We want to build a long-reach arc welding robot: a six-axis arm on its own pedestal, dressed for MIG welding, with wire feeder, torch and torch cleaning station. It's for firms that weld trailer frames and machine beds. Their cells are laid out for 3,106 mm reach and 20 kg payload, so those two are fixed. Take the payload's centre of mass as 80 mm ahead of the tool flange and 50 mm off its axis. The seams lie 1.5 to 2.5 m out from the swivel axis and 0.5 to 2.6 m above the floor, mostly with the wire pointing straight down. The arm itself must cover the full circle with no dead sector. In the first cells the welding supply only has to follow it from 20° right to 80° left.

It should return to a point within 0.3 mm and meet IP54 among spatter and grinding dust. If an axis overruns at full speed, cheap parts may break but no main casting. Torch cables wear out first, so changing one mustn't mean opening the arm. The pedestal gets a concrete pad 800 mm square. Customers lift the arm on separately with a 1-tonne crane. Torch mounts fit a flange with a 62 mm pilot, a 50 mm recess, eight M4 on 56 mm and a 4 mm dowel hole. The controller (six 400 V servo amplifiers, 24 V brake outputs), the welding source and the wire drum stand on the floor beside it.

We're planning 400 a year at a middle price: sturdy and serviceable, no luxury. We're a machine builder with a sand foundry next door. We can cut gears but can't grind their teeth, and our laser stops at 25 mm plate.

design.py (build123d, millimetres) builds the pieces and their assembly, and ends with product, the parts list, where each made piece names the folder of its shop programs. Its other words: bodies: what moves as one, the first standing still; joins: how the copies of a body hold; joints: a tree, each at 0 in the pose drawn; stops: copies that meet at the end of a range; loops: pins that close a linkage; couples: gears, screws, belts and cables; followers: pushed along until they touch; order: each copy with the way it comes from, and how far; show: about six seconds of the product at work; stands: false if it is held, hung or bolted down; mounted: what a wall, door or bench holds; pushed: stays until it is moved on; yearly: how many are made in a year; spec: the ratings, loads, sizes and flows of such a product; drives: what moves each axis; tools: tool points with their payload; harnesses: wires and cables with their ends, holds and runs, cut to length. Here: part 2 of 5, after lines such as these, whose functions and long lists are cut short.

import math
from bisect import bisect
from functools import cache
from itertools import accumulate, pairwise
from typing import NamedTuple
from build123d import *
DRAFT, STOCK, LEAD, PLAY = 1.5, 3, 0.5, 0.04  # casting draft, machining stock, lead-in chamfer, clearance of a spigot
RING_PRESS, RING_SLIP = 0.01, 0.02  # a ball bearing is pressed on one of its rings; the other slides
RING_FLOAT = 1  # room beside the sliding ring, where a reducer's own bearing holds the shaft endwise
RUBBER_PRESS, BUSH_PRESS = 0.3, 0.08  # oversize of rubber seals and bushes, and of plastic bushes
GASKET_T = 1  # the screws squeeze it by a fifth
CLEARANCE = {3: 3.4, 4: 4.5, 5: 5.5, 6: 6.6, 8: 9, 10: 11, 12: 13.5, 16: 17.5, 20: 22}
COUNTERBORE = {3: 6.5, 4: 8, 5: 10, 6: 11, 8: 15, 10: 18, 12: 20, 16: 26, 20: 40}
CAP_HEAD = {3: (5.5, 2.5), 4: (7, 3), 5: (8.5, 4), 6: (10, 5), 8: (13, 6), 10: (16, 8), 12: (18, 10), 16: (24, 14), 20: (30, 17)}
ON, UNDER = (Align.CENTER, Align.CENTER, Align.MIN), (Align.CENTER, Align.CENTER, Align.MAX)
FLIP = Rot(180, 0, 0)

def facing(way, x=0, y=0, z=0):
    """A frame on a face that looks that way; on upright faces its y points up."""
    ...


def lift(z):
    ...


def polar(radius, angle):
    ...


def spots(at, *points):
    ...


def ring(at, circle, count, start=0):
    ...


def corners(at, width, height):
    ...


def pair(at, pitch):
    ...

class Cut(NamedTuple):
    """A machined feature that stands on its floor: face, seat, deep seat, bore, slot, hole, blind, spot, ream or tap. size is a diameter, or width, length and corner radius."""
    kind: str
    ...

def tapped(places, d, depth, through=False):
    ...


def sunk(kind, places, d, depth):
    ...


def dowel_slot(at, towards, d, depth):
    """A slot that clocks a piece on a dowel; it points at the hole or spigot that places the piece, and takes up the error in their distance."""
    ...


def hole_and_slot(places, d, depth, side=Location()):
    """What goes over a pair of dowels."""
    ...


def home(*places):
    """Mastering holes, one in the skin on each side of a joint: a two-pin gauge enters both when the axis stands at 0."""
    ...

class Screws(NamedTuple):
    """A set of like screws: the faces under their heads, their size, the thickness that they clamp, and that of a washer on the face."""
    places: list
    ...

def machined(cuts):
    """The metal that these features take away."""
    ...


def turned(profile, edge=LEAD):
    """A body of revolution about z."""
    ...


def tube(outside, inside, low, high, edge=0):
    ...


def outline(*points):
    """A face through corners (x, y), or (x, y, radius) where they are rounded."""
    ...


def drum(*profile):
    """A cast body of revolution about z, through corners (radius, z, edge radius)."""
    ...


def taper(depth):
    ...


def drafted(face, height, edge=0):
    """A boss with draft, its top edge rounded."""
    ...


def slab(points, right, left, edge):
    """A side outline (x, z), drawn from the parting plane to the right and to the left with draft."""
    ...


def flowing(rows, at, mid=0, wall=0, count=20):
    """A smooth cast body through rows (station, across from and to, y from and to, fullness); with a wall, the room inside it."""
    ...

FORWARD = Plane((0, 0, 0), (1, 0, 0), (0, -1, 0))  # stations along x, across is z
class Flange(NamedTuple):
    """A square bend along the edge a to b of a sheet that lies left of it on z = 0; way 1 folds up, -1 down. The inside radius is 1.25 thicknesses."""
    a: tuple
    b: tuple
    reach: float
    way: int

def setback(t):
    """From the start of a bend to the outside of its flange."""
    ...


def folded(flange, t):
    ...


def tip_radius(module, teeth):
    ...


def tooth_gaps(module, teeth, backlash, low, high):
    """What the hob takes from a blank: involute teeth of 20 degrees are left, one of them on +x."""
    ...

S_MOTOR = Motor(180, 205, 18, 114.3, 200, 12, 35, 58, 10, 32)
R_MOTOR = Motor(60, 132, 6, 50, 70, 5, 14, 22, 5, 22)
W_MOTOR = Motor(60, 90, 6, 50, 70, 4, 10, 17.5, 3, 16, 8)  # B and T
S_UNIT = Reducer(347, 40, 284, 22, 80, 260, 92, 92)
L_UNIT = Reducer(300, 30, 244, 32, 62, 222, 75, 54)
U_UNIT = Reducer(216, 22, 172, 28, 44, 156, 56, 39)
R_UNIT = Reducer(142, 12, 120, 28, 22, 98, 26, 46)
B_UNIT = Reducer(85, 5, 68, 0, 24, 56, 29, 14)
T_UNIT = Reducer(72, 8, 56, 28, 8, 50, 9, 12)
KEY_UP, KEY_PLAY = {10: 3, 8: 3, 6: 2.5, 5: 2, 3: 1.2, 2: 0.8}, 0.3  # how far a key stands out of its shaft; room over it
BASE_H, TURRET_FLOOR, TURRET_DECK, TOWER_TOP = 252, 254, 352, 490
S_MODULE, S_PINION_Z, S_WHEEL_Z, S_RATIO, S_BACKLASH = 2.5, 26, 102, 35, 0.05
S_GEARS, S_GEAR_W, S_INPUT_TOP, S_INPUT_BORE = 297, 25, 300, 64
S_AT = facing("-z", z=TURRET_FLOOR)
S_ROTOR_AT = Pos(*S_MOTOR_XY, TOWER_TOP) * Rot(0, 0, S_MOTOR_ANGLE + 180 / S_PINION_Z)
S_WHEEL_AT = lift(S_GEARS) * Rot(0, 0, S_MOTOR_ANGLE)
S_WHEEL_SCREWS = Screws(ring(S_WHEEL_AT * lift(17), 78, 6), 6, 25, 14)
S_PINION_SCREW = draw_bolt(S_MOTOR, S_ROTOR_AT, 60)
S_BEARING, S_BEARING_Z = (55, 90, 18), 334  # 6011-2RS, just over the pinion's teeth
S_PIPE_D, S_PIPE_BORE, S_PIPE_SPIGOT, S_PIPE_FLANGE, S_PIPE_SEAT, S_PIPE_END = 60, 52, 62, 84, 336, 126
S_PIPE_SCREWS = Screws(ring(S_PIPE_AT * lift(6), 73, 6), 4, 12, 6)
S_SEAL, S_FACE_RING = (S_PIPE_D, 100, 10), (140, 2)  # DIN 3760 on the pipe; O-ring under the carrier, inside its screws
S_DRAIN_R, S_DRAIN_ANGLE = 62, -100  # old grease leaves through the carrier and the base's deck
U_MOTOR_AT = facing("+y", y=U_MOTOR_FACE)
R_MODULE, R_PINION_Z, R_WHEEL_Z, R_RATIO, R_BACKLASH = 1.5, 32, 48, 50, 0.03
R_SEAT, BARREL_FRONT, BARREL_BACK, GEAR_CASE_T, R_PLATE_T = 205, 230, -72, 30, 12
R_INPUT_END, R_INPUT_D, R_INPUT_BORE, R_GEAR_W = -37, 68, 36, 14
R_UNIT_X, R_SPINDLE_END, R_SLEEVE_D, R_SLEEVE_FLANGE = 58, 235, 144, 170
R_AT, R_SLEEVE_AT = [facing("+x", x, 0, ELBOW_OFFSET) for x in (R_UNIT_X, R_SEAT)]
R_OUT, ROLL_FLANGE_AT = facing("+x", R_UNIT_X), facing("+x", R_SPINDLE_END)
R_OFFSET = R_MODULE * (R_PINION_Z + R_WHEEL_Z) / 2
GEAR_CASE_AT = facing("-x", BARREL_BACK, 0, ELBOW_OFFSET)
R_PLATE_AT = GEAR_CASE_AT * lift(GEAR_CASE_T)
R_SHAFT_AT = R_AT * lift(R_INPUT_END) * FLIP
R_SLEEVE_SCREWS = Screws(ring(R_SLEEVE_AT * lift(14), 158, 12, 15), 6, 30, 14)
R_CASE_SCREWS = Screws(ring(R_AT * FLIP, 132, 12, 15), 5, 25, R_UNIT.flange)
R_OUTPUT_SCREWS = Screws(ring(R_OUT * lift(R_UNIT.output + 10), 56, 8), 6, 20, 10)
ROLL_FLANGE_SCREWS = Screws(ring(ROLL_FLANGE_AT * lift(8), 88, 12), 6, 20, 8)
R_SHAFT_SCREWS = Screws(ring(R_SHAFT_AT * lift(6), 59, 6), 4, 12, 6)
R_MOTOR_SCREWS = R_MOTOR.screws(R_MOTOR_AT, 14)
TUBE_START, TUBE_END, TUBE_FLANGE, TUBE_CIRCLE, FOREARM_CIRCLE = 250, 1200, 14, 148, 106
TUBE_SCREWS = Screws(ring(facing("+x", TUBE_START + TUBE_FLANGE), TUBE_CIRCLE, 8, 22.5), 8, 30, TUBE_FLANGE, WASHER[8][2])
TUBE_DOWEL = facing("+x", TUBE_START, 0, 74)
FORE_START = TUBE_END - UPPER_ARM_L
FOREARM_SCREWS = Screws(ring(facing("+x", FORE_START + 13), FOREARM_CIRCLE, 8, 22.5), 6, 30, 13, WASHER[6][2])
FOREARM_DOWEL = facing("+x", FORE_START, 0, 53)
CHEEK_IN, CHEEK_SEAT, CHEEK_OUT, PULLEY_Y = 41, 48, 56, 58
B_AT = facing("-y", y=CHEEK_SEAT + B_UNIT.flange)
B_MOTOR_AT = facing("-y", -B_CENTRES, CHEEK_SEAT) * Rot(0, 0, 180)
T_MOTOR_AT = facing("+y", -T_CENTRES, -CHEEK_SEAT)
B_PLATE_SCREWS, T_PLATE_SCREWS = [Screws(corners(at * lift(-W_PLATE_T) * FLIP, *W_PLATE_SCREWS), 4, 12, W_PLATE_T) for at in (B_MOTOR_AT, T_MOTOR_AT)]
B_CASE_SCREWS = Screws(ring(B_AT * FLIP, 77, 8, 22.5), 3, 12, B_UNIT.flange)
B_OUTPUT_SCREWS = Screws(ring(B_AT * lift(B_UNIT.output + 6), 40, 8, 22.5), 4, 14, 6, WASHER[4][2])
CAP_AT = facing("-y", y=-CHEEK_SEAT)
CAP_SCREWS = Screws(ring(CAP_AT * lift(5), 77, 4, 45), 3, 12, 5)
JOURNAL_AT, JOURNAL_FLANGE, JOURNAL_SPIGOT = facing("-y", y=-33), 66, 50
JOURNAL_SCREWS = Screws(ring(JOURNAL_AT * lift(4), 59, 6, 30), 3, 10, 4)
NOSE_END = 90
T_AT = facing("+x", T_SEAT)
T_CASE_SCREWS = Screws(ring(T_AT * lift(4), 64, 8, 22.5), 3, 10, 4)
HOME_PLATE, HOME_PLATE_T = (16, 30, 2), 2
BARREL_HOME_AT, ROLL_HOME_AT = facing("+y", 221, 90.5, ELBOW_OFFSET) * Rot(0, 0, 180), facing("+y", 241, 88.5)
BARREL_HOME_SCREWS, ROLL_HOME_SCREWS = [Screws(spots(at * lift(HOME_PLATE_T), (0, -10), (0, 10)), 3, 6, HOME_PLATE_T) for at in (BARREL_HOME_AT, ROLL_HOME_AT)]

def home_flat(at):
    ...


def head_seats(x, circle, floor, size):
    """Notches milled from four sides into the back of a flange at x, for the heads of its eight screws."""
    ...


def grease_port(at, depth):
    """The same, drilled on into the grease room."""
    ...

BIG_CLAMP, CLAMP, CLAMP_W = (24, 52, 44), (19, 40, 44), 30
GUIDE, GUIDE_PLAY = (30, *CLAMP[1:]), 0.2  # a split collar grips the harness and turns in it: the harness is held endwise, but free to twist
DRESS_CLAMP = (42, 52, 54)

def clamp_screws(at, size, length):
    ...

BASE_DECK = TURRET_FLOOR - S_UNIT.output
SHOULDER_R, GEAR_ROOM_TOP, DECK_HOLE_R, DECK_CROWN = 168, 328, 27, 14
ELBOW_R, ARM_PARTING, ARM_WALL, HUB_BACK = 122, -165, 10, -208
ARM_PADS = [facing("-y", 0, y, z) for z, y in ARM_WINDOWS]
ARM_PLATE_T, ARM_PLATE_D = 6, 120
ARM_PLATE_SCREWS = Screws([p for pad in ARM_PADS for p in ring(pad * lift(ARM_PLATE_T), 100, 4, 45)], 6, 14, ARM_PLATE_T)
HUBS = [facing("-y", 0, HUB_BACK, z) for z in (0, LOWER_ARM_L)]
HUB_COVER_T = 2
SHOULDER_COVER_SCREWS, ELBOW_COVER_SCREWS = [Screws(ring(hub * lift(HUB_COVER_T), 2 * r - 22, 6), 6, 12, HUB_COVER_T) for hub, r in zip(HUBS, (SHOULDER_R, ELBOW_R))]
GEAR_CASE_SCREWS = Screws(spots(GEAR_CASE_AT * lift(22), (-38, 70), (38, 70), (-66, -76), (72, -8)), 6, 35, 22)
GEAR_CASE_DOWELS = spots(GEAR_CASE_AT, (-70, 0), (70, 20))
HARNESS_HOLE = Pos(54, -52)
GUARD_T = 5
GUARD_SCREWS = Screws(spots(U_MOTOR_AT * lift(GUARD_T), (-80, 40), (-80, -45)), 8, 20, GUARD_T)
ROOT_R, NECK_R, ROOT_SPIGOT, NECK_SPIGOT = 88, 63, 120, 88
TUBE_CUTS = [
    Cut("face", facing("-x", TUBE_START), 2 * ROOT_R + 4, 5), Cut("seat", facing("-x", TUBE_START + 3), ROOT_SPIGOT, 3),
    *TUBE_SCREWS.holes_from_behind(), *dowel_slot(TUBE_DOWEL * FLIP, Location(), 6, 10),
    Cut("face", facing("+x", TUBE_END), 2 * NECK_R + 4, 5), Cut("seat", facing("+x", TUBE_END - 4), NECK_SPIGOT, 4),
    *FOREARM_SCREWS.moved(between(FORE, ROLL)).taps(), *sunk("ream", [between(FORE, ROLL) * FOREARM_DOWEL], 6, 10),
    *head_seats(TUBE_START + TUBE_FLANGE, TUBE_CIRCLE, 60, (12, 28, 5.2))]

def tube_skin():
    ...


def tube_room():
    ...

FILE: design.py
def make_arm_tube():
    with BuildPart() as arm:
        add(tube_skin())
        add(tube_room(), mode=Mode.SUBTRACT)
        add(machined(TUBE_CUTS), mode=Mode.SUBTRACT)
    return arm.part


# ---------------------------------------------------------------- forearm and its covers
FOREARM_R, COVER_R, COVER_BACK, COVER_H, COVER_WALL = 50, 48, -373, 20, 4
FOREARM_NECK = [(-592, -43, 43, -43, 43, 2), (-490, -43, 43, -43, 43, 2), (-450, -46, 46, -48, 48, 3), (-415, -48, 48, -52, 52, 5), (-360, -48, 48, -52, 52, 5)]
FORK = [(70, -60), (70, 60), (-144, 60), (-72, 0, 22), (-144, -60)]
FOREARM_PADS = [(-372, -290), (-270, -190)]  # blank pads along the top
BAY_FROM, BAY_TO, BAY_HALF, FOREARM_BORE = -408, -108, 32, 72
COVERS = [facing(way, COVER_BACK / 2, side * (CHEEK_OUT + GASKET_T)) * Rot(0, 0, 90 + 90 * side) for way, side in (("+y", 1), ("-y", -1))]
COVER_HOLES = [(x - COVER_BACK / 2, z) for x in (-368, -274, -180, -86, -34) for z in (-41, 41)]
COVER_SCREWS = Screws([p for at in COVERS for p in spots(at * lift(9), *COVER_HOLES)], 4, 16, 9 + GASKET_T)
FOREARM_CUTS = [
    *[cut for way, side in (("+y", 1), ("-y", -1)) for cut in
      (Cut("face", facing(way, COVER_BACK / 2, side * CHEEK_OUT), (490, 110, 5), 5), Cut("bore", facing(way, y=side * CHEEK_SEAT), B_UNIT.flange_d + 1, CHEEK_OUT - CHEEK_SEAT),
       Cut("seat", facing(way, y=side * (CHEEK_IN - 1)), B_UNIT.body, CHEEK_SEAT - CHEEK_IN + 1))],
    *[Cut("bore", at * FLIP, (52, 84, 5), CHEEK_OUT - CHEEK_SEAT) for at in (B_MOTOR_AT, T_MOTOR_AT)], *B_PLATE_SCREWS.taps(), *T_PLATE_SCREWS.taps(),
    *B_CASE_SCREWS.taps(CHEEK_SEAT - CHEEK_IN), *CAP_SCREWS.taps(CHEEK_SEAT - CHEEK_IN), *COVER_SCREWS.taps(),
    Cut("face", facing("-x", FORE_START - 3), 2 * NECK_R + 4, 5), Cut("face", facing("-x", FORE_START), 2 * NECK_R + 4, 3, NECK_SPIGOT - PLAY),
    *FOREARM_SCREWS.holes_from_behind(), *dowel_slot(FOREARM_DOWEL * FLIP, Location(), 6, 10),
    Cut("bore", facing("-x", FORE_START + 20), FOREARM_BORE + 3, 23), *head_seats(FORE_START + FOREARM_SCREWS.grip, FOREARM_CIRCLE, 42.5, (10, 21, 4.2))]
FOREARM_DRILLED = home(facing("-z", 0, -45, 1 - FOREARM_R))


def stadium(x0, x1, r):
    with BuildSketch() as sketch:
        with Locations(((x0 + x1) / 2, 0)):
            SlotCenterToCenter(x1 - x0, 2 * r)
    return sketch.face()


@cache
def forearm_skin():
    with BuildPart() as skin:
        add(facing("-y") * drafted(stadium(COVER_BACK, 0, FOREARM_R), CHEEK_OUT + STOCK))
        mirror(about=Plane.XZ)
        add(flowing(FOREARM_NECK, FORWARD, count=14))
        add(facing("+x") * drum((0, FORE_START - 6), (NECK_R, FORE_START - 6), (NECK_R, FORE_START + 14, 3), (0, FORE_START + 17)))
        rib = slab([(-594, 36), (-440, 36), (-450, 47, 20), (-565, 52, 30), (-582, NECK_R - 2, 6), (-594, NECK_R - 2)], 8, 8, 3)
        add([Rot(90 * k, 0, 0) * rib for k in range(4)])
        for x0, x1 in FOREARM_PADS:
            add(slab([(x0, 44), (x1, 44), (x1 - 6, FOREARM_R + 3, 5), (x0 + 6, FOREARM_R + 3, 5)], 14, 14, 2))
    return skin.part


@cache
def forearm_room():
    with BuildPart() as room:
        with BuildSketch(Plane.XZ):
            with Locations(((BAY_FROM + BAY_TO) / 2, 0)):
                RectangleRounded(BAY_TO - BAY_FROM, 2 * BAY_HALF, 30)
        extrude(amount=CHEEK_OUT + 10, both=True)
        add(facing("+x") * drum((0, FORE_START - 14), (FOREARM_BORE / 2, FORE_START - 14), (FOREARM_BORE / 2, -430), (30, -405), (30, -370), (0, -370)))
    return room.part


@cache
def fork_room():
    with BuildPart() as room:
        extrude(Plane.XZ * outline(*FORK), amount=CHEEK_IN, both=True)
    return room.part


def make_forearm():
    with BuildPart() as forearm:
        add(forearm_skin())
        add([forearm_room(), fork_room()], mode=Mode.SUBTRACT)
        add(machined(FOREARM_CUTS + FOREARM_DRILLED), mode=Mode.SUBTRACT)
    return forearm.part


COVER_RIM, COVER_BOSS_R = 5, 9
SIDE_COVER_SCREWS = COVER_SCREWS._replace(places=spots(lift(9), *COVER_HOLES))
SIDE_COVER_CUTS = [Cut("face", FLIP, (490, 110, 5), 4), *SIDE_COVER_SCREWS.holes(depth=9), *[Cut("bore", p * Pos(0, math.copysign(5, p.position.Y)), (10, 20, 4.5), 12) for p in SIDE_COVER_SCREWS.places]]


@cache
def side_cover_skin():
    return lift(-2) * drafted(stadium(COVER_BACK / 2, -COVER_BACK / 2, COVER_R), COVER_H + 2, 8)


def side_cover_mouth():
    return lift(-2) * stadium(COVER_BACK / 2, -COVER_BACK / 2, COVER_R - COVER_RIM)


@cache
def side_cover_room():
    bosses = [Pos(x, y, -2) * Solid.make_cylinder(COVER_BOSS_R, COVER_H + 2) for x, y in COVER_HOLES]
    return drafted(side_cover_mouth(), COVER_H + 2 - COVER_WALL, 4) - bosses


def make_side_cover():
    with BuildPart() as cover:
        add(side_cover_skin())
        add(side_cover_room(), mode=Mode.SUBTRACT)
        add(machined(SIDE_COVER_CUTS), mode=Mode.SUBTRACT)
    return cover.part


GASKET_RIM = [(u * (COVER_R - COVER_BACK / 2), v * COVER_R, COVER_R - 0.5) for u, v in ((-1, -1), (1, -1), (1, 1), (-1, 1))]
GASKET_WINDOW = [(-226, -34, 33), (150, -34, 10), (174, -42, 20), (229, -42, 41), (229, 42, 41), (174, 42, 20), (150, 34, 10), (-226, 34, 33)]


def flat_gasket(rim, window, t, holes=(), screw=0):
    with BuildPart() as gasket:
        with BuildSketch():
            add(outline(*rim))
            add(outline(*window), mode=Mode.SUBTRACT)
            if holes:
                with Locations(*holes):
                    Circle(CLEARANCE[screw] / 2, mode=Mode.SUBTRACT)
        extrude(amount=t)
    return gasket.part


def make_side_gasket():
    return flat_gasket(GASKET_RIM, GASKET_WINDOW, GASKET_T, COVER_HOLES, COVER_SCREWS.d)


# ---------------------------------------------------------------- wrist body
WRIST_R, WRIST_HALF = 48, 39
WRIST_NOSE = [(10, -45, 45, -38, 38, 4), (50, -43, 43, -38.5, 38.5, 3.5), (75, -42, 42, -39, 39, 3), (NOSE_END + STOCK, -40, 40, -39, 39, 2.4)]
WRIST_GREASE = [facing("+z", -14, 0, 42), facing("-z", 14, 0, -42)]  # inlet and outlet of the mitre gears' room
WRIST_CUTS = [
    Cut("face", facing("+x", NOSE_END), 100, 5), Cut("bore", T_AT, T_UNIT.flange_d + 0.5, T_UNIT.flange),
    Cut("seat", T_AT * lift(-T_UNIT.depth - 1), T_UNIT.body, T_UNIT.depth + 1), *T_CASE_SCREWS.taps(),
    Cut("bore", B_AT * lift(B_UNIT.output - 3) * FLIP, B_UNIT.body + 2, 13), Cut("seat", B_AT * lift(B_UNIT.output) * FLIP, B_UNIT.output_d, 3),
    Cut("bore", JOURNAL_AT, JOURNAL_FLANGE + 3, 7), Cut("seat", B_AT * lift(B_UNIT.output + 6), JOURNAL_SPIGOT, 51), *JOURNAL_SCREWS.taps(), *B_OUTPUT_SCREWS.holes(),
    *[cut for at in WRIST_GREASE for cut in grease_port(at, 26)], *home(facing("-z", 0, -22, 0.5 - WRIST_R), facing("-z", 66, 0, -42.5))]


@cache
def wrist_skin():
    with BuildPart() as skin:
        add(facing("-y") * drum((0, -WRIST_HALF), (WRIST_R - 1, -WRIST_HALF, 5), (WRIST_R, 0), (WRIST_R - 1, WRIST_HALF, 5), (0, WRIST_HALF)))
        add(flowing(WRIST_NOSE, FORWARD, count=6))
    return skin.part


@cache
def wrist_room():
    with BuildPart() as room:
        add(facing("-y") * drum((0, -15), (22, -15, 4), (22, 48), (0, 48)))
        add(facing("+x") * drum((0, 0), (16, 0), (16, 56, 2), (25, 56, 3), (25, 102), (0, 102)))
    return room.part


def make_wrist_body():
    with BuildPart() as wrist:
        add(wrist_skin())
        add(wrist_room(), mode=Mode.SUBTRACT)
        add(machined(WRIST_CUTS), mode=Mode.SUBTRACT)
    return wrist.part


# ---------------------------------------------------------------- rear cover, with the junction box on its left
REAR_H, JUNCTION_H, REAR_WALL = 167, 147, 5
REAR_BOX, JUNCTION_BOX = (-88, 88, -100, 88), (-230, -52, -138, -16)  # across and up, seen from behind
REAR_POSTS = [(-62, 62), (62, 62), (66, -32)], [(-206, -114), (-206, -40)]
POST_L, REAR_GAP, REAR_GASKET_T = (160, 140), 2, 3  # the posts stop the cover when its foam is squeezed by a third
REAR_OUTLET = facing("-y", -190, JUNCTION_BOX[2] + taper(115), 112) * Rot(-DRAFT, 0, 0)  # for the U motor's leads
REAR_OUTLET_D = 25  # passes their plugs
CLIP_SCREWS = Screws([facing("-x", REAR_BOX[0], 36, -17), facing("-x", REAR_BOX[0] + taper(36 + STOCK), 20, 36) * Rot(-DRAFT, 0, 0)], 6, 8, 0)  # in gear case and cover, for the user's cable clips


def boxed(box, inset, radius):
    u0, u1, v0, v1 = box
    return outline((u0 + inset, v0 + inset, radius), (u1 - inset, v0 + inset, radius), (u1 - inset, v1 - inset, radius), (u0 + inset, v1 - inset, radius))


REAR_COVER_SCREWS = Screws([Pos(*p, length + 4) for points, length in zip(REAR_POSTS, POST_L) for p in points], 5, 12, 4)
REAR_COVER_CUTS = [Cut("face", Pos(-71, -25, REAR_GAP) * FLIP, (330, 240, 5), 7), *REAR_COVER_SCREWS.holes(), *REAR_COVER_SCREWS.counterbores(5),
                   *[Cut("spot", p * lift(-4) * FLIP, 12, 4) for p in REAR_COVER_SCREWS.places], *sunk("hole", [REAR_OUTLET * lift(3)], REAR_OUTLET_D, 10), CLIP_SCREWS.taps(REAR_WALL)[1]]


@cache
def rear_cover_skin():
    with BuildPart() as skin:
        with Locations(lift(-STOCK)):
            for box, height in ((REAR_BOX, REAR_H), (JUNCTION_BOX, JUNCTION_H)):
                add(drafted(boxed(box, 0, 22), height + STOCK, 12))
    return skin.part


@cache
def rear_cover_room():
    with BuildPart() as room:
        with Locations(lift(-STOCK)):
            for box, height in ((REAR_BOX, REAR_H), (JUNCTION_BOX, JUNCTION_H)):
                add(drafted(boxed(box, REAR_WALL, 18), height + STOCK - REAR_WALL, 8))
        with Locations(*[p * lift(-6) for p in REAR_COVER_SCREWS.places]):
            Cone(7, 8, 7, align=ON, mode=Mode.SUBTRACT)
    return room.part


def rear_plan(inset):
    """Corners of the cover's rim."""
    (u0, u1, v0, v1), (p0, p1, q0, q1) = [[side + way * inset for side, way in zip(box, (1, -1, 1, -1))] for box in (REAR_BOX, JUNCTION_BOX)]
    r = 22 - inset
    return [(u1, v1, r), (u0, v1, r), (u0, q1, 3), (p0, q1, r), (p0, q0, r), (p1, q0, r), (p1, v0, 3), (u1, v0, r)]


REAR_GASKET = rear_plan(0), rear_plan(REAR_WALL + 1)


def make_rear_gasket():
    return flat_gasket(*REAR_GASKET, REAR_GASKET_T)


def make_rear_cover():
    with BuildPart() as cover:
        add(rear_cover_skin())
        add(rear_cover_room(), mode=Mode.SUBTRACT)
        add(machined(REAR_COVER_CUTS), mode=Mode.SUBTRACT)
    return cover.part


# ---------------------------------------------------------------- standard parts
@cache
def cap_screw(d, length):
    """ISO 4762."""
    head, key = CAP_HEAD[d]
    with BuildPart() as screw:
        add(turned([(0, -length), (d / 2, -length), (d / 2, 0), (head / 2, 0), (head / 2, 0.9 * d), (head / 2 - 0.1 * d, d), (0, d)], 0))
        with BuildSketch(Plane.XY.offset(d)):
            RegularPolygon(key / 2, 6, major_radius=False)
        extrude(amount=-0.55 * d, mode=Mode.SUBTRACT)
    return screw.part


@cache
def hexagon(across, height, bore=0, shank=0, length=0, depth=0):
    """A nut, a bolt with its shank, or a standoff that is tapped so deep at both ends."""
    with BuildPart() as part:
        with BuildSketch():
            RegularPolygon(across / 2, 6, major_radius=False)
        extrude(amount=height)
        if shank:
            Cylinder(shank / 2, length, align=UNDER)
        if bore:
            with Locations(lift(0), lift(height)):
                Cylinder(bore / 2, 2 * depth or height, mode=Mode.SUBTRACT)
    return part.part


def flanged_screw(d, length, washer):
    """A cap screw with a captive washer."""
    with BuildPart() as screw:
        add(lift(1) * cap_screw(d, length + 1))
        Cylinder(washer / 2, 1, align=ON)
    return screw.part


def socket_plug(d):
    """DIN 906, its face on z = 0."""
    with BuildPart() as plug:
        Cylinder(d / 2, 8, align=UNDER)
        with BuildSketch():
            RegularPolygon(d / 4, 6, major_radius=False)
        extrude(amount=-4, mode=Mode.SUBTRACT)
    return plug.part


def collar_plug(d, collar, across, length):
    """DIN 910."""
    with BuildPart() as plug:
        add(hexagon(across, 12, shank=d, length=length))
        Cylinder(collar / 2, 4, align=ON)
    return plug.part


def shoulder_screw(d, length, screw, screw_l):
    """ISO 7379."""
    with BuildPart() as part:
        add(turned([(0, -length - screw_l), (screw / 2, -length - screw_l), (screw / 2, -length), (d / 2 - 0.02, -length), (d / 2 - 0.02, 0), (0.75 * d, 0), (0.75 * d, 0.75 * d), (0, 0.75 * d)], 0))
        with BuildSketch(Plane.XY.offset(0.75 * d)):
            RegularPolygon(d / 4, 6, major_radius=False)
        extrude(amount=-0.4 * d, mode=Mode.SUBTRACT)
    return part.part


def v_ring(seat, height, width):
    """Stretched on its seat; its lip presses on the face above."""
    r = (seat - RUBBER_PRESS) / 2
    return turned([(r, 0), (r + height, 0), (r + height, 3.4), (r + 1.5, 3.9), (r + height, width - 0.6), (r + height - 0.6, width + RUBBER_PRESS), (r, 5)], 0)


def lip_seal(shaft, outside, width):
    """DIN 3760 A."""
    r, R = (shaft - RUBBER_PRESS) / 2, (outside + RUBBER_PRESS) / 2
    return turned([(r + 1.5, 0), (R, 0), (R, width), (R - 2, width), (R - 2, 2), (r + 3, 2), (r + 2, width - 1), (r, width - 1), (r, width - 2)], 0)


def grommet(bore, hole, wall):
    """Its groove lies from z = -wall to 0."""
    r, R = hole / 2, hole / 2 + 4
    return turned([(bore / 2, -wall - 3), (r, -wall - 3), (r + 1.5, -wall), (r, -wall), (r, 0), (R, 0), (R, 3), (bore / 2, 3)], 1)


def gliding_bush(bore, hole, wall):
    """A snap bush with a fully rounded lip; its groove lies from z = -wall to 0."""
    r, lip = hole / 2, 6
    return drum((bore / 2, -wall - lip, lip), (r - 1, -wall - lip), (r + 0.6, -wall), (r, -wall), (r, 0), (r + 5, 0), (r + 5, lip, 4), (bore / 2, lip, lip))


def potted(bush, potting):
    """A split bush with a cup for its potting."""
    with BuildPart() as part:
        add(bush)
        add(tube(*potting), mode=Mode.SUBTRACT)
    return part.part


def hose_clamp(size):
    """DIN 3015 clamp; the bundle runs along y. Its two halves, cover plate and the rubber wrap that they squeeze are one block."""
    bore, pitch, height = size
    with BuildPart() as clamp:
        with BuildSketch():
            RectangleRounded(pitch + 16, CLAMP_W, 4)
            with Locations(*pair(Location(), pitch)):
                Circle(CLEARANCE[6] / 2, mode=Mode.SUBTRACT)
        extrude(amount=height)
        with Locations(facing("-y", z=height / 2)):
            Cylinder(bore / 2, CLAMP_W, mode=Mode.SUBTRACT)
    return clamp.part


def make_harness_collar():
    half = (CLAMP_W + GUIDE_PLAY) / 2
    with BuildPart() as collar:
        add(tube(GUIDE[0] + 6, CLAMP[0], -half - 4, half + 4, 1))
        add(tube(GUIDE[0] + 8, GUIDE[0] - GUIDE_PLAY, -half, half), mode=Mode.SUBTRACT)
    return collar.part


def key_room(shaft, width, low, high, over=0):
    """A parallel key on +x, or with some clearance over it its keyway."""
    return Pos(0, -width / 2, low) * Solid.make_box(shaft / 2 + KEY_UP[width] + over, width, high - low)


# ---------------------------------------------------------------- servo motors
def sockets(m):
    """The mouths of a motor's power and encoder sockets."""
    top = m.length - m.cap
    return facing("+x", m.side / 2 + (12 if m.side > 100 else 6), 0, 0.86 * top), facing("+x", 0.3 * m.side + 14, 0, top + m.cap / 2)


def motor_case(m):
    top, head = m.length - m.cap, CAP_HEAD[m.screw][0]
    with BuildPart() as case:
        with BuildSketch():
            RectangleRounded(m.side, m.side, 0.12 * m.side)
            with PolarLocations(m.circle / 2, 4, 45):
                Circle(CLEARANCE[m.screw] / 2, mode=Mode.SUBTRACT)
        extrude(amount=m.flange)
        with BuildSketch(Plane.XY.offset(m.flange)) as frame:
            Rectangle(m.side - 2, m.side - 2)
            chamfer(frame.vertices(), 0.24 * m.side)
            with PolarLocations(m.circle / 2, 4, 45):
                Circle(0.75 * head, mode=Mode.SUBTRACT)
            if m.side > 100:  # cooling ribs
                with PolarLocations(m.side / 2, 4), GridLocations(1, m.side / 10, 1, 4):
                    Rectangle(m.side / 18, m.side / 25, mode=Mode.SUBTRACT)
        extrude(amount=0.74 * top - m.flange)
        add(turned([(0, 0.74 * top), (0.47 * m.side, 0.74 * top), (0.47 * m.side, top - 0.04 * m.side), (0.43 * m.side, top), (0, top)], 0))
        Cylinder((m.pilot - PLAY) / 2, 3, align=UNDER)
        with Locations(sockets(m)[0]):
            if m.side > 100:
                Cylinder(13, 12, align=UNDER)
                with Locations(lift(-8)):
                    Box(34, 34, 16, align=UNDER)
            else:
                Box(18, 12, 10, align=UNDER)
        add(tube(0.8 * m.side, 0, m.flange, top - 0.06 * m.side), mode=Mode.SUBTRACT)
        Hole(m.shaft / 2 + 2.03)
    return case.part


def motor_stator(m):
    with BuildPart() as stator:
        with BuildSketch(Plane.XY.offset(m.flange)):
            Circle(0.4 * m.side)
            Circle(0.22 * m.side + 0.6, mode=Mode.SUBTRACT)
            with PolarLocations(0.3 * m.side, 12):
                Rectangle(0.11 * m.side, 0.06 * m.side, mode=Mode.SUBTRACT)
        extrude(amount=0.7 * (m.length - m.cap) - m.flange)
    return stator.part


def motor_brake(m):
    top = m.length - m.cap
    return tube(0.8 * m.side, m.shaft + 5, 0.75 * top, top - 0.06 * m.side, LEAD)


def motor_encoder(m):
    top = m.length - m.cap
    with BuildPart() as encoder:
        add(drum((m.shaft / 2 + 3, top), (0.3 * m.side, top), (0.29 * m.side, m.length, m.cap / 4), (0, m.length), (0, top + m.cap / 2), (m.shaft / 2 + 3, top + m.cap / 2)))
        with Locations(sockets(m)[1]):
            Cylinder(0.28 * m.cap, 20, align=UNDER)
        if m.side > 100:  # ears and screws of the cover
            for at in ring(lift(top), 0.66 * m.side, 4, 45):
                add([at * tube(0.1 * m.side, 0, 0, m.cap / 3), at * lift(m.cap / 3) * cap_screw(4, 4)])
    return encoder.part


def motor_rotor(m, end_screw, depth):
    top, r = m.length - m.cap, m.shaft / 2 - 0.01
    with BuildPart() as rotor:
        add(turned([(0, -m.shaft_l), (r, -m.shaft_l), (r, -m.collar), (m.shaft / 2 + 2, -m.collar), (m.shaft / 2 + 2, m.flange + 0.5), (0.22 * m.side, m.flange + 0.5),
                    (0.22 * m.side, 0.75 * top - 0.5), (m.shaft / 2 + 2, 0.75 * top - 0.5), (m.shaft / 2 + 2, top + m.cap / 3), (0, top + m.cap / 3)], 0.3))
        add(key_room(m.shaft, m.key, 1 - m.shaft_l, -8.5))
        add(tube(end_screw, 0, -m.shaft_l, depth - m.shaft_l), mode=Mode.SUBTRACT)
    return rotor.part

# ---------------------------------------------------------------- reducers; their fine teeth and pins are left out
DISC_T, DISC_ECCENTRIC, CARRIER_POSTS = 12, 1.5, 8
GROOVE_DEPTH, GROOVE_W = 0.78, 1.4  # in cords: an O-ring is squeezed by a fifth and fills 70 % of its groove


def o_ring(bore, cord, z=0):
    with BuildPart() as seal, Locations(lift(z)):
        Torus((bore + cord) / 2, cord / 2)
    return seal.part


def spigot_ring(u):
    """Bore, cord and height of the O-ring on a reducer's spigot."""
    cord = 2 if u.body > 100 else 1
    return u.body - 2 * cord, cord, u.flange + 3.5 if u in (R_UNIT, B_UNIT) else -6


def grease_windows(u, low, high):
    """Let the grease into a cycloid stage near its rim, past the main bearings."""
    return [at * tube(10, 0, low, high) for at in ring(Location(), u.output_d - 24, 12)] if u in (S_UNIT, L_UNIT, U_UNIT) else []


def outlet_at(u):
    """L and U: spent grease leaves through the carrier, by a hose screwed in here with the hub's cover off."""
    return Pos(0, -0.8 * u.bore, u.output)


def grease_outlet(u):
    return [Cut("tap", outlet_at(u) * lift(-11), 10, 11, run_out=u.output - 11 - 2 * DISC_T)]


def reducer_case(u, screws, wall):
    _, cord, groove = spigot_ring(u)
    r = u.output_d / 2 + 0.05
    back = [(u.body / 2 - PLAY / 2, -u.depth), (u.body / 2 - PLAY / 2, 0)] if u.depth else []
    front = [(max(r + 4, u.body / 2 - PLAY / 2), z) for z in (u.flange, u.top)] if u.top > u.flange else []
    with BuildPart() as case:
        add(turned([(u.bore / 2 + 0.03, -u.depth), *back, (u.flange_d / 2, 0), (u.flange_d / 2, u.flange), *front, (r, u.top), (r, wall - u.depth), (u.bore / 2 + 0.03, wall - u.depth)]))
        add(tube(u.body + 1, u.body - 2 * GROOVE_DEPTH * cord, groove - GROOVE_W * cord / 2, groove + GROOVE_W * cord / 2), mode=Mode.SUBTRACT)
        add(machined(screws.holes() + (screws.counterbores(u.flange) if screws.grip < u.flange else [])) + grease_windows(u, -u.depth, wall - u.depth), mode=Mode.SUBTRACT)
    return case.part


def post_circle(u):
    """Radius on which the carrier's posts pass through the discs, and their own."""
    return (u.output_d + u.bore) / 4, (u.output_d - u.bore) / 11


def cycloid_carrier(u, screws):
    circle, post = post_circle(u)
    with BuildPart() as carrier:
        add(tube(u.output_d - PLAY, u.bore + 1, 6.5 - u.depth, 0, LEAD))
        with PolarLocations(circle, CARRIER_POSTS):
            Cylinder(post, 2 * DISC_T, align=ON)
        add(tube(u.output_d - PLAY, u.bore + 1, 2 * DISC_T, u.output, LEAD))
        add(tube(u.bore + 4, S_PIPE_D + 1 if u is S_UNIT else 0, u.output - 10, u.output - 2))  # end cap
        if u is S_UNIT:
            bore, cord = S_FACE_RING
            add(tube(bore + 2 * GROOVE_W * cord, bore, u.output - GROOVE_DEPTH * cord, u.output), mode=Mode.SUBTRACT)
            add(Pos(*polar(S_DRAIN_R, -S_DRAIN_ANGLE)) * tube(8, 0, 2 * DISC_T, u.output), mode=Mode.SUBTRACT)
        else:
            add(machined(grease_outlet(u)), mode=Mode.SUBTRACT)
        add(machined(screws.taps()) + grease_windows(u, -u.depth, 0), mode=Mode.SUBTRACT)
    return carrier.part


def discs(at):
    """The two discs run opposed."""
    return [at, at * lift(2 * DISC_T) * Rot(0, 180, 0)]


def cycloid_disc(u):
    circle, post = post_circle(u)
    with BuildPart() as disc:
        with BuildSketch():
            with Locations((DISC_ECCENTRIC, 0)):
                Circle(u.output_d / 2 - 2)
                with PolarLocations(u.output_d / 2, 39):
                    Circle(u.output_d / 38, mode=Mode.SUBTRACT)
                Circle(u.bore / 2 + DISC_ECCENTRIC + 0.5, mode=Mode.SUBTRACT)
                with PolarLocations(circle, CARRIER_POSTS):
                    Circle(post + DISC_ECCENTRIC + 0.05, mode=Mode.SUBTRACT)
        extrude(amount=DISC_T - 0.5)
    return disc.part


def input_gear(m, u, seal, gap, bolt):
    """Drawn in its motor's frame; gap runs from the motor's face to the reducer's seat. Its teeth pass through the lip seal."""
    end, land, head = 11 - gap - u.output, u.depth + 1 - gap, -m.shaft_l - bolt.grip
    with BuildPart() as gear:
        add(turned([(COUNTERBORE[bolt.d] / 2, end), (u.bore / 2, end), (u.bore / 2, land), (seal[0] / 2, land + 3), (seal[0] / 2, -3.5), (m.shaft / 2, -3.5), (m.shaft / 2, -m.shaft_l),
                    (CLEARANCE[bolt.d] / 2, -m.shaft_l), (CLEARANCE[bolt.d] / 2, head), (COUNTERBORE[bolt.d] / 2, head)]))
        add(key_room(m.shaft, m.key, -m.shaft_l, 0, KEY_PLAY), mode=Mode.SUBTRACT)
    return gear.part


def wave_output(u, screws, disc, bore=0, recess=0):
    """Output flange with its flexspline cup."""
    r, low = u.output_d / 2 - PLAY / 2, 4.5 - u.depth
    with BuildPart() as output:
        add(turned([(r - 1, low), (r, low), (r, u.output), (bore / 2, u.output), (bore / 2, u.output - disc), (r - 1, u.output - disc)], 0.3))
        add(machined(screws.taps() + (sunk("seat", [lift(u.output)], recess, 3) if recess else [])), mode=Mode.SUBTRACT)
    return output.part


def wave_generator(u, d, end, shoulder, screw, keyseat=None):
    """Wave generator on a solid input shaft, with a shoulder, an end thread, and a fitted key or the seat for a loose one."""
    low, r = 4.5 - u.depth, u.output_d / 2 - 1.3
    with BuildPart() as shaft:
        add(turned([(0, end), (d / 2 - 0.01, end), (d / 2 - 0.01, shoulder), (u.bore / 2, shoulder), (u.bore / 2, low), (r, low), (r, low + 8), (0, low + 8)], 0.3))
        if keyseat is None:
            add(key_room(d, W_MOTOR.key, end + 1, shoulder - 0.5))
        else:
            add(machined([Cut("bore", keyseat, GEAR_KEY, 2)]), mode=Mode.SUBTRACT)
        add(tube(screw, 0, end, end + 2 * screw), mode=Mode.SUBTRACT)
    return shaft.part


def make_r_wave_generator():
    low, r, bore = 4.5 - R_UNIT.depth, R_UNIT.output_d / 2 - 1.3, R_INPUT_BORE / 2
    with BuildPart() as shaft:
        add(turned([(bore, R_INPUT_END), (R_INPUT_D / 2, R_INPUT_END), (R_INPUT_D / 2, -R_UNIT.depth - 0.5), (R_UNIT.bore / 2, -R_UNIT.depth - 0.5), (R_UNIT.bore / 2, low),
                    (r, low), (r, low + 16), (R_UNIT.bore / 2, low + 16), (R_UNIT.bore / 2, 10), (bore, 10)]))
        add(machined(R_SHAFT_SCREWS.moved(R_AT.inverse()).taps(8.5)), mode=Mode.SUBTRACT)
    return shaft.part


def make_s_input_shaft():
    with BuildPart() as shaft:
        add(tube(S_UNIT.bore - PLAY, S_INPUT_BORE, TURRET_FLOOR - S_INPUT_TOP, S_UNIT.output - 10.5, LEAD))
        add(machined(S_WHEEL_SCREWS.moved(S_AT.inverse()).taps()), mode=Mode.SUBTRACT)
    return shaft.part


# ---------------------------------------------------------------- S gears and cable pipe
S_WHEEL_R, S_PINION_R = tip_radius(S_MODULE, S_WHEEL_Z), tip_radius(S_MODULE, S_PINION_Z)
S_WHEEL = [(S_INPUT_BORE / 2, 3), (S_UNIT.bore / 2, 3), (S_UNIT.bore / 2, 0), (S_WHEEL_R, 0), (S_WHEEL_R, S_GEAR_W), (S_INPUT_BORE / 2, S_GEAR_W)]
S_WHEEL_CUTS = [c.moved(S_WHEEL_AT.inverse()) for c in S_WHEEL_SCREWS.holes() + S_WHEEL_SCREWS.counterbores(8)]
S_PINION_END = S_GEARS - 2 - TOWER_TOP
S_PINION_TEETH = (S_PINION_END, S_PINION_END + S_GEAR_W + 3)
S_PINION_SEAT, S_PINION_TOP = (S_BEARING_Z - TOWER_TOP + 0.5, S_BEARING_Z - TOWER_TOP + 20), -6  # the bearing floats 0.5 over the floor of its seat
S_PINION = [(0, S_PINION_END), (S_PINION_R, S_PINION_END), (S_PINION_R, S_PINION_TEETH[1]), (29, S_PINION_TEETH[1]), (29, S_PINION_SEAT[0]),
            *[((S_BEARING[0] + RING_PRESS) / 2, z) for z in S_PINION_SEAT], (26.5, S_PINION_SEAT[1] + 3), (26.5, S_PINION_TOP), (S_MOTOR.shaft / 2, S_PINION_TOP),
            (S_MOTOR.shaft / 2, -S_MOTOR.shaft_l), (0, -S_MOTOR.shaft_l)]
S_PINION_RELIEF = (43, -S_MOTOR.shaft_l, 6 - S_MOTOR.shaft_l)  # the keyway runs out into it
S_PINION_CUTS = [c.moved(S_ROTOR_AT.inverse()) for c in S_PINION_SCREW.holes_from_behind() + S_PINION_SCREW.counterbores(-S_PINION_END - S_MOTOR.shaft_l - S_PINION_SCREW.grip)]


def make_s_wheel():
    with BuildPart() as wheel:
        add(turned(S_WHEEL))
        add(tooth_gaps(S_MODULE, S_WHEEL_Z, S_BACKLASH, 0, S_GEAR_W), mode=Mode.SUBTRACT)
        add(machined(S_WHEEL_CUTS), mode=Mode.SUBTRACT)
    return wheel.part


def make_s_pinion():
    with BuildPart() as pinion:
        add(turned(S_PINION))
        add(tooth_gaps(S_MODULE, S_PINION_Z, S_BACKLASH, *S_PINION_TEETH), mode=Mode.SUBTRACT)
        add(tube(S_PINION_RELIEF[0], 0, *S_PINION_RELIEF[1:]), mode=Mode.SUBTRACT)
        add(key_room(S_MOTOR.shaft, S_MOTOR.key, -S_MOTOR.shaft_l, 0, KEY_PLAY), mode=Mode.SUBTRACT)
        add(machined(S_PINION_CUTS), mode=Mode.SUBTRACT)
    return pinion.part


S_PIPE_TRACK = (S_PIPE_END + 6, BASE_DECK + 14)  # hardened and ground for the lip seal, with a lead-in below
S_PIPE_RING = (S_PIPE_SPIGOT - 4, 2, (S_PIPE_SEAT + TURRET_DECK) / 2)
S_PIPE_GROOVE = (S_PIPE_SPIGOT - 2 * GROOVE_DEPTH * S_PIPE_RING[1], *[S_PIPE_RING[2] + side * GROOVE_W * S_PIPE_RING[1] / 2 for side in (-1, 1)])
S_PIPE = [(S_PIPE_BORE / 2, S_PIPE_END), (S_PIPE_D / 2 - 2, S_PIPE_END), *[(S_PIPE_D / 2, z) for z in S_PIPE_TRACK], (S_PIPE_D / 2 + 0.5, S_PIPE_TRACK[1] + 3),
          *[(r, S_PIPE_SEAT - S_PIPE_SCREWS.grip) for r in (S_PIPE_D / 2 + 0.5, S_PIPE_FLANGE / 2)], (S_PIPE_FLANGE / 2, S_PIPE_SEAT), (S_PIPE_SPIGOT / 2 - 0.01, S_PIPE_SEAT),
          (S_PIPE_SPIGOT / 2 - 0.01, TURRET_DECK), (S_PIPE_BORE / 2, TURRET_DECK)]


def make_s_cable_pipe():
    with BuildPart() as pipe:
        add(turned(S_PIPE))
        add([tube(S_PIPE_SPIGOT + 1, *S_PIPE_GROOVE), *machined(S_PIPE_SCREWS.holes())], mode=Mode.SUBTRACT)
    return pipe.part


def make_edge_bush():
    """Keeps the harness off the S pipe's lower edge."""
    r = S_PIPE_BORE / 2
    return drum((r - 4, -6, 5), (r + 2, -6), (r + 2, 0), *[(r + BUSH_PRESS / 2, z) for z in (0, 14)], (r - 1, 16), (r - 4, 16, 2))


# ---------------------------------------------------------------- covers of the lower arm
HUB_COVER_H, HUB_COVER_HOLE, HUB_BORE = 44, 72, 56
ARM_CLAMPS = [pad * Pos(0, -10) * FLIP for pad in ARM_PADS]
ARM_DRESS_CLAMPS = [pad * Pos(0, 10, ARM_PLATE_T) for pad in ARM_PADS]
ARM_CLAMP_SCREWS = Screws([p for at in ARM_CLAMPS for p in clamp_screws(at, CLAMP, 50).places], 6, 50, CLAMP[2])
ARM_DRESS_SCREWS = Screws([p for at in ARM_DRESS_CLAMPS for p in clamp_screws(at, DRESS_CLAMP, 60).places], 6, 60, DRESS_CLAMP[2])
ARM_PLATE_CUTS = [c.moved(ARM_PADS[0].inverse()) for c in ARM_PLATE_SCREWS.holes()[:4] + ARM_CLAMP_SCREWS.taps(ARM_PLATE_T)[:2] + ARM_DRESS_SCREWS.taps(ARM_PLATE_T)[:2]]


def dish(r, lifted=0):
    """Corners of a hub cover's inner face from the middle outward, or of its outer face."""
    shift = lifted * math.tan(math.radians(22.5))
    return [(HUB_COVER_HOLE / 2, HUB_COVER_H + lifted), (r - 26 - HUB_COVER_H + shift, HUB_COVER_H + lifted, 20 + lifted), (r - 26 + shift, lifted, 10 - lifted), (r - 3, lifted)]


def hub_cover(r, screws, hub):
    with BuildPart() as cover:
        add(drum(*dish(r), *dish(r, HUB_COVER_T)[::-1]))
        add(machined(screws.moved(hub.inverse()).holes()), mode=Mode.SUBTRACT)
    return cover.part


def make_shoulder_cover():
    return hub_cover(SHOULDER_R, SHOULDER_COVER_SCREWS, HUBS[0])


def make_elbow_cover():
    return hub_cover(ELBOW_R, ELBOW_COVER_SCREWS, HUBS[1])


def make_clamp_plate():
    with BuildPart() as plate:
        Cylinder(ARM_PLATE_D / 2, ARM_PLATE_T, align=ON)
        add(machined(ARM_PLATE_CUTS), mode=Mode.SUBTRACT)
    return plate.part


# ---------------------------------------------------------------- elbow: motor guard
GUARD_FLANGES = [Flange((-94, 62), (-94, -128), 112, 1)]
GUARD_TIE_HOLES = sunk("hole", corners(facing("-x", -94 - setback(GUARD_T), -102, 75), 24, 28), 8, GUARD_T)


def make_motor_guard():
    with BuildPart() as guard:
        extrude(outline((-94, 62), (-94, -128), (-67, -128, 8), (-67, 62, 8)), amount=GUARD_T)
        add([folded(flange, GUARD_T) for flange in GUARD_FLANGES])
        add(machined(GUARD_SCREWS.moved(U_MOTOR_AT.inverse()).holes() + GUARD_TIE_HOLES), mode=Mode.SUBTRACT)
    return guard.part


# ---------------------------------------------------------------- R drive
R_BEARING, R_WHEEL_BORE, R_WHEEL_KEY, R_GEARS, R_POCKET = (45, 58, 7), 42, 6, 13, 10  # bearing 6809; heights in the gear case
R_PIPE_D, R_PIPE_WALL, R_PIPE_L, GLUE_GAP = 30, 2, 364, 0.1
R_SEAL = (R_WHEEL_BORE, 52, 4)  # keeps the gears' grease out of the hollow shaft; the motor's plate is bedded on liquid gasket
R_PIPE_BUSH, BUSH_PLAY = (R_PIPE_D, 34, 12), 0.25  # steadies the pipe's free end inside the roll flange
R_SHAFT_L = R_UNIT_X + R_INPUT_END - BARREL_BACK  # from the reducer to the gear case
R_WHEEL_AT = R_SHAFT_AT * lift(R_SHAFT_L + R_GEARS)
R_CLIP = R_SHAFT_L + R_GEARS + R_GEAR_W  # DIN 471, 42 x 1.75
R_SHAFT = [(16, -3), (R_INPUT_BORE / 2 - PLAY / 2, -3), (R_INPUT_BORE / 2 - PLAY / 2, 0), (R_INPUT_D / 2, 0), (R_INPUT_D / 2, 6), (24.5, 6), (24.5, R_SHAFT_L),
           *[((R_BEARING[0] + RING_PRESS) / 2, R_SHAFT_L + z) for z in (0, R_GEARS)], (R_WHEEL_BORE / 2 - 0.01, R_SHAFT_L + R_GEARS),
           (R_WHEEL_BORE / 2 - 0.01, R_CLIP + 7), (16, R_CLIP + 7)]
R_SHAFT_GROOVE = (39.5, R_CLIP, R_CLIP + 1.85)
R_KEY, R_KEY_AT = (R_WHEEL_KEY, 12, 2.9), facing("+x", R_WHEEL_BORE / 2 - 3.5, 0, R_SHAFT_L + R_GEARS + R_GEAR_W / 2)
R_SHAFT_CUTS = [*R_SHAFT_SCREWS.moved(R_SHAFT_AT.inverse()).holes_from_behind(), Cut("bore", R_KEY_AT, R_KEY, 4)]
R_WHEEL = [(R_WHEEL_BORE / 2, 0), (tip_radius(R_MODULE, R_WHEEL_Z), 0), (tip_radius(R_MODULE, R_WHEEL_Z), R_GEAR_W), (R_WHEEL_BORE / 2, R_GEAR_W)]
R_PINION_TEETH = (-30, -14)
R_PINION_SEAT = -R_MOTOR.shaft_l - 0.5  # the keyed shaft ends short, so the end screw clamps the hub against its shoulder
R_PINION = [(11, R_PINION_TEETH[0]), *[(tip_radius(R_MODULE, R_PINION_Z), z) for z in R_PINION_TEETH], (13, R_PINION_TEETH[1]), (13, -5), (10.5, -5),
            (9, -3), (R_MOTOR.shaft / 2, -3), (R_MOTOR.shaft / 2, R_PINION_SEAT), (11, R_PINION_SEAT)]
R_PLATE_SCREWS = Screws(spots(lift(R_PLATE_T), (-38, 34), (38, 34), (-40, -84), (40, -84)), 5, 25, R_PLATE_T)
R_PLATE_DOWELS = spots(Location(), (-46, 8), (46, 8))
GEAR_CASE_CUTS = [
    Cut("bore", lift(R_POCKET), 79, GEAR_CASE_T - R_POCKET), Cut("bore", Pos(0, -R_OFFSET, R_POCKET), 55, GEAR_CASE_T - R_POCKET), Cut("bore", Location(), 53, R_POCKET),
    Cut("bore", HARNESS_HOLE, 30, GEAR_CASE_T), Cut("bore", Pos(-142, -77, 6), (104, 98, 12), GEAR_CASE_T - 6), *sunk("seat", [FLIP], R_BEARING[1] + RING_SLIP, R_BEARING[2] + RING_FLOAT),
    *[c.moved(GEAR_CASE_AT.inverse()) for c in GEAR_CASE_SCREWS.holes() + GEAR_CASE_SCREWS.counterbores(8) + hole_and_slot(GEAR_CASE_DOWELS, 6, 8, FLIP)],
    *R_PLATE_SCREWS.moved(lift(GEAR_CASE_T)).taps(), *sunk("ream", [lift(GEAR_CASE_T) * p for p in R_PLATE_DOWELS], 6, 10),
    *tapped(spots(lift(GEAR_CASE_T), *REAR_POSTS[0], *REAR_POSTS[1]), 5, 10)]
R_GREASE = [facing("+x", REAR_BOX[1], v, 21) for v in (22, -73)]  # inlet at the wheel, outlet at the pinion
GEAR_CASE_DRILLED = [cut for at in R_GREASE for cut in (*tapped([at], 10, 11), *sunk("hole", [at], 6, 68))] + CLIP_SCREWS.moved(lift(GEAR_CASE_T)).taps()[:1]
R_PLATE_CUTS = [
    Cut("seat", Pos(0, -R_OFFSET), R_MOTOR.pilot, R_PLATE_T), Cut("seat", Location(), R_PIPE_D + GLUE_GAP, R_PLATE_T), Cut("bore", lift(5.5) * FLIP, 46, 5.5), *sunk("seat", [FLIP], *R_SEAL[1:]),
    *R_MOTOR_SCREWS.moved(R_PLATE_AT.inverse()).taps(R_PLATE_T), *R_PLATE_SCREWS.holes(), *hole_and_slot(R_PLATE_DOWELS, 6, R_PLATE_T, lift(R_PLATE_T))]
ARM_BEARING, ARM_BEARING_X = (85, 120, 18), 195  # 6917-2RS
R_SPINDLE_D, R_SPINDLE_BORE, R_SPINDLE_SPIGOT, R_SPINDLE_START = 118, 68, 44, R_UNIT_X + R_UNIT.output
R_SLEEVE_BACK = R_UNIT_X + R_UNIT.flange - R_SEAT
R_SLEEVE = [((ARM_BEARING[1] + RING_SLIP) / 2, R_SLEEVE_BACK), *[((R_SLEEVE_D - PLAY) / 2, z) for z in (R_SLEEVE_BACK, 0)], *[(R_SLEEVE_FLANGE / 2, z) for z in (0, R_SLEEVE_SCREWS.grip)],
            ((ARM_BEARING[1] + RING_SLIP) / 2, R_SLEEVE_SCREWS.grip)]
R_SLEEVE_CUTS = [c.moved(R_SLEEVE_AT.inverse()) for c in R_SLEEVE_SCREWS.holes() + R_CASE_SCREWS.taps()]
R_SPINDLE = [(R_INPUT_BORE / 2, R_SPINDLE_START - 2.5), *[((R_SPINDLE_SPIGOT - RING_SLIP) / 2, R_SPINDLE_START + x) for x in (-2.5, 0)], (41, R_SPINDLE_START), (41, ARM_BEARING_X - 6),
             *[((ARM_BEARING[0] + RING_PRESS) / 2, ARM_BEARING_X + x) for x in (-1, ARM_BEARING[2])], *[(46.5, ARM_BEARING_X + ARM_BEARING[2] + x) for x in (0, 2)],
             (R_SPINDLE_D / 2 - 0.01, ARM_BEARING_X + ARM_BEARING[2] + 2), (R_SPINDLE_D / 2 - 0.01, R_SPINDLE_END), (R_SPINDLE_BORE / 2, R_SPINDLE_END),
             *[(d / 2, R_SPINDLE_START + R_OUTPUT_SCREWS.grip) for d in (R_SPINDLE_BORE, R_INPUT_BORE)]]
R_SPINDLE_CUTS = [c.moved(facing("+x").inverse()) for c in R_OUTPUT_SCREWS.holes_from_behind() + ROLL_FLANGE_SCREWS.taps()]
ROLL_FLANGE_T = TUBE_START - R_SPINDLE_END
ROLL_FLANGE = [(R_PIPE_BUSH[1] / 2, 0), *[(R_SPINDLE_D / 2, z) for z in (0, -3)], (ROOT_R + 2, -3), (ROOT_R + 2, ROLL_FLANGE_T),
               *[((ROOT_SPIGOT - PLAY) / 2, ROLL_FLANGE_T + z) for z in (0, 2.5)], (52, ROLL_FLANGE_T + 2.5), (52, 8), (R_PIPE_BUSH[1] / 2, 8)]
ROLL_FLANGE_CUTS = [c.moved(ROLL_FLANGE_AT.inverse()) for c in ROLL_FLANGE_SCREWS.holes() + TUBE_SCREWS.taps(ROLL_FLANGE_T + 3) + sunk("ream", [TUBE_DOWEL], 6, 10)
                    + ROLL_HOME_SCREWS.taps() + home(facing("-y", 241, -ROOT_R - 2))]
ROLL_FLANGE_FLAT = home_flat(ROLL_FLANGE_AT.inverse() * ROLL_HOME_AT)


def make_r_sleeve():
    with BuildPart() as sleeve:
        add(turned(R_SLEEVE))
        add(machined(R_SLEEVE_CUTS), mode=Mode.SUBTRACT)
    return sleeve.part


def make_r_spindle():
    with BuildPart() as spindle:
        add(turned(R_SPINDLE))
        add(machined(R_SPINDLE_CUTS), mode=Mode.SUBTRACT)
    return spindle.part


def make_gear_case():
    with BuildPart() as case:
        with BuildSketch() as plan:
            add([boxed(REAR_BOX, 0, 22), boxed(JUNCTION_BOX, 0, 22)])
            fillet([plan.vertices().sort_by_distance(p)[0] for p in ((REAR_BOX[0], JUNCTION_BOX[3]), (JUNCTION_BOX[1], REAR_BOX[2]))], 11)
        extrude(amount=GEAR_CASE_T)
        add(machined(GEAR_CASE_CUTS + GEAR_CASE_DRILLED), mode=Mode.SUBTRACT)
    return case.part


def make_r_motor_plate():
    with BuildPart() as plate:
        extrude(outline((-48, -93, 8), (48, -93, 8), (48, -76, 4), (32, -68, 11), (32, -32, 11), (54, -6, 8), (54, 46, 12), (-54, 46, 12), (-54, -6, 8)), amount=R_PLATE_T)
        add(machined(R_PLATE_CUTS), mode=Mode.SUBTRACT)
    return plate.part


def make_r_shaft():
    with BuildPart() as shaft:
        add(turned(R_SHAFT))
        add(tube(R_WHEEL_BORE + 1, *R_SHAFT_GROOVE), mode=Mode.SUBTRACT)
        add(machined(R_SHAFT_CUTS), mode=Mode.SUBTRACT)
    return shaft.part


def parallel_key(size):
    """DIN 6885 A."""
    with BuildPart() as key:
        with BuildSketch():
            RectangleRounded(*size)
        extrude(amount=size[0])
    return key.part


def make_r_circlip():
    with BuildPart() as clip:
        add(tube(48.5, R_SHAFT_GROOVE[0], 0, 1.75))
        with Locations((-R_WHEEL_BORE / 2, 0)):
            Box(12, 4, 6, mode=Mode.SUBTRACT)
    return clip.part


def make_r_wheel():
    with BuildPart() as wheel:
        add(turned(R_WHEEL))
        add(tooth_gaps(R_MODULE, R_WHEEL_Z, R_BACKLASH, 0, R_GEAR_W), mode=Mode.SUBTRACT)
        add(key_room(R_WHEEL_BORE, R_WHEEL_KEY, 0, R_GEAR_W, KEY_PLAY), mode=Mode.SUBTRACT)
    return wheel.part


def make_r_pinion():
    with BuildPart() as pinion:
        add(turned(R_PINION))
        add(tooth_gaps(R_MODULE, R_PINION_Z, R_BACKLASH, *R_PINION_TEETH), mode=Mode.SUBTRACT)
        add(key_room(R_MOTOR.shaft, R_MOTOR.key, R_PINION_SEAT, 0, KEY_PLAY), mode=Mode.SUBTRACT)
    return pinion.part


def make_r_cable_pipe():
    with BuildPart() as pipe:
        Cylinder(R_PIPE_D / 2, R_PIPE_L, align=UNDER)
        Hole(R_PIPE_D / 2 - R_PIPE_WALL)
    return pipe.part


def make_roll_flange():
    with BuildPart() as flange:
        add(turned(ROLL_FLANGE))
        add(machined([*ROLL_FLANGE_CUTS, ROLL_FLANGE_FLAT]), mode=Mode.SUBTRACT)
    return flange.part


def make_home_plate():
    with BuildPart() as plate:
        with BuildSketch():
            RectangleRounded(*HOME_PLATE)
            with Locations((HOME_PLATE[0] / 2, 0)):
                Rectangle(4, 4, rotation=45, mode=Mode.SUBTRACT)
        extrude(amount=HOME_PLATE_T)
        add(machined(ROLL_HOME_SCREWS.moved(ROLL_HOME_AT.inverse()).holes()), mode=Mode.SUBTRACT)
    return plate.part


# ---------------------------------------------------------------- wrist drives
PULLEY_W, BELT_LAND, BELT_BACK = 12, 0.38, 0.8
PULLEY_HUB, PULLEY_SCREW = (-2, 8), 4  # the keyed shaft ends 0.5 short, so the end screw clamps the hub against its shoulder
MITRE_Z, MITRE_FACE, MITRE_FRONT, MITRE_BACK = 24, 0.3, 9, 25  # module 1; share of the cone that has teeth; from the apex to the gear's front and to its shoulder
MITRE_SCREW, MITRE_SHIM, MITRE_SPACER_D = 3, 0.5, 10  # each gear is keyed, and an end screw clamps it against a shim that is picked to set the mesh
MITRE_TIP = MITRE_FRONT + 0.5
JOURNAL_END, WRIST_BEARING, MITRE_BEARING = 20.5, (25, 37, 7), (8, 16, 5)  # sealed bearings 6805-2RS and 688-2RS
WRIST_SEAT_R, MITRE_SEAT_R = (WRIST_BEARING[1] + RING_SLIP) / 2, (MITRE_BEARING[1] - RING_PRESS) / 2
JOURNAL_R = (WRIST_BEARING[0] + RING_PRESS) / 2
JOURNAL = [(MITRE_SEAT_R, -8), ((JOURNAL_SPIGOT - PLAY) / 2, -8), ((JOURNAL_SPIGOT - PLAY) / 2, 0), (JOURNAL_FLANGE / 2, 0), (JOURNAL_FLANGE / 2, 4), (14, 4), (14, 13),
           (JOURNAL_R, 13), (JOURNAL_R, JOURNAL_END), (MITRE_SEAT_R, JOURNAL_END), (MITRE_SEAT_R, JOURNAL_END - 5), (6.5, JOURNAL_END - 5), (6.5, -3), (MITRE_SEAT_R, -3)]
JOURNAL_CUTS = JOURNAL_SCREWS.moved(JOURNAL_AT.inverse()).holes()
BEARING_CAP = [(WRIST_SEAT_R, -6), ((B_UNIT.body - PLAY) / 2, -6), ((B_UNIT.body - PLAY) / 2, 0), (B_UNIT.flange_d / 2, 0), (B_UNIT.flange_d / 2, 5),
               (25, 5), (25, 8), (16, 8), *[(r, 5 + RING_FLOAT) for r in (16, WRIST_SEAT_R)]]
BEARING_CAP_CUTS = CAP_SCREWS.moved(CAP_AT.inverse()).holes()
PULLEY_SEAT, MITRE_SHAFT_END = CHEEK_SEAT + W_MOTOR.collar, CHEEK_SEAT + W_MOTOR.shaft_l
MITRE_SHAFT = [(0, MITRE_TIP), *[((MITRE_BEARING[0] - RING_SLIP) / 2, z) for z in (MITRE_TIP, 53.5)], (5.25, 53.5), (5.25, 54), (7, 54), (7, PULLEY_SEAT),
               *[(W_MOTOR.shaft / 2 - 0.01, z) for z in (PULLEY_SEAT, MITRE_SHAFT_END)], (0, MITRE_SHAFT_END)]
MITRE_KEY, GEAR_KEY = (W_MOTOR.key, 8, 1.4), (2, 8, 0.9)  # for the pulley and for each gear
MITRE_KEY_AT, GEAR_KEY_AT = [facing("+x", d / 2 + KEY_UP[key[0]] - key[0], 0, z) for key, d, z in ((MITRE_KEY, W_MOTOR.shaft, PULLEY_SEAT + 4.5), (GEAR_KEY, MITRE_BEARING[0], MITRE_BACK - 5))]
MITRE_SHAFT_CUTS = [Cut("bore", MITRE_KEY_AT, MITRE_KEY, 2), Cut("bore", GEAR_KEY_AT, GEAR_KEY, 2),
                    *tapped([lift(MITRE_SHAFT_END)], PULLEY_SCREW, 8), *tapped([lift(MITRE_TIP) * FLIP], MITRE_SCREW, 5.5)]
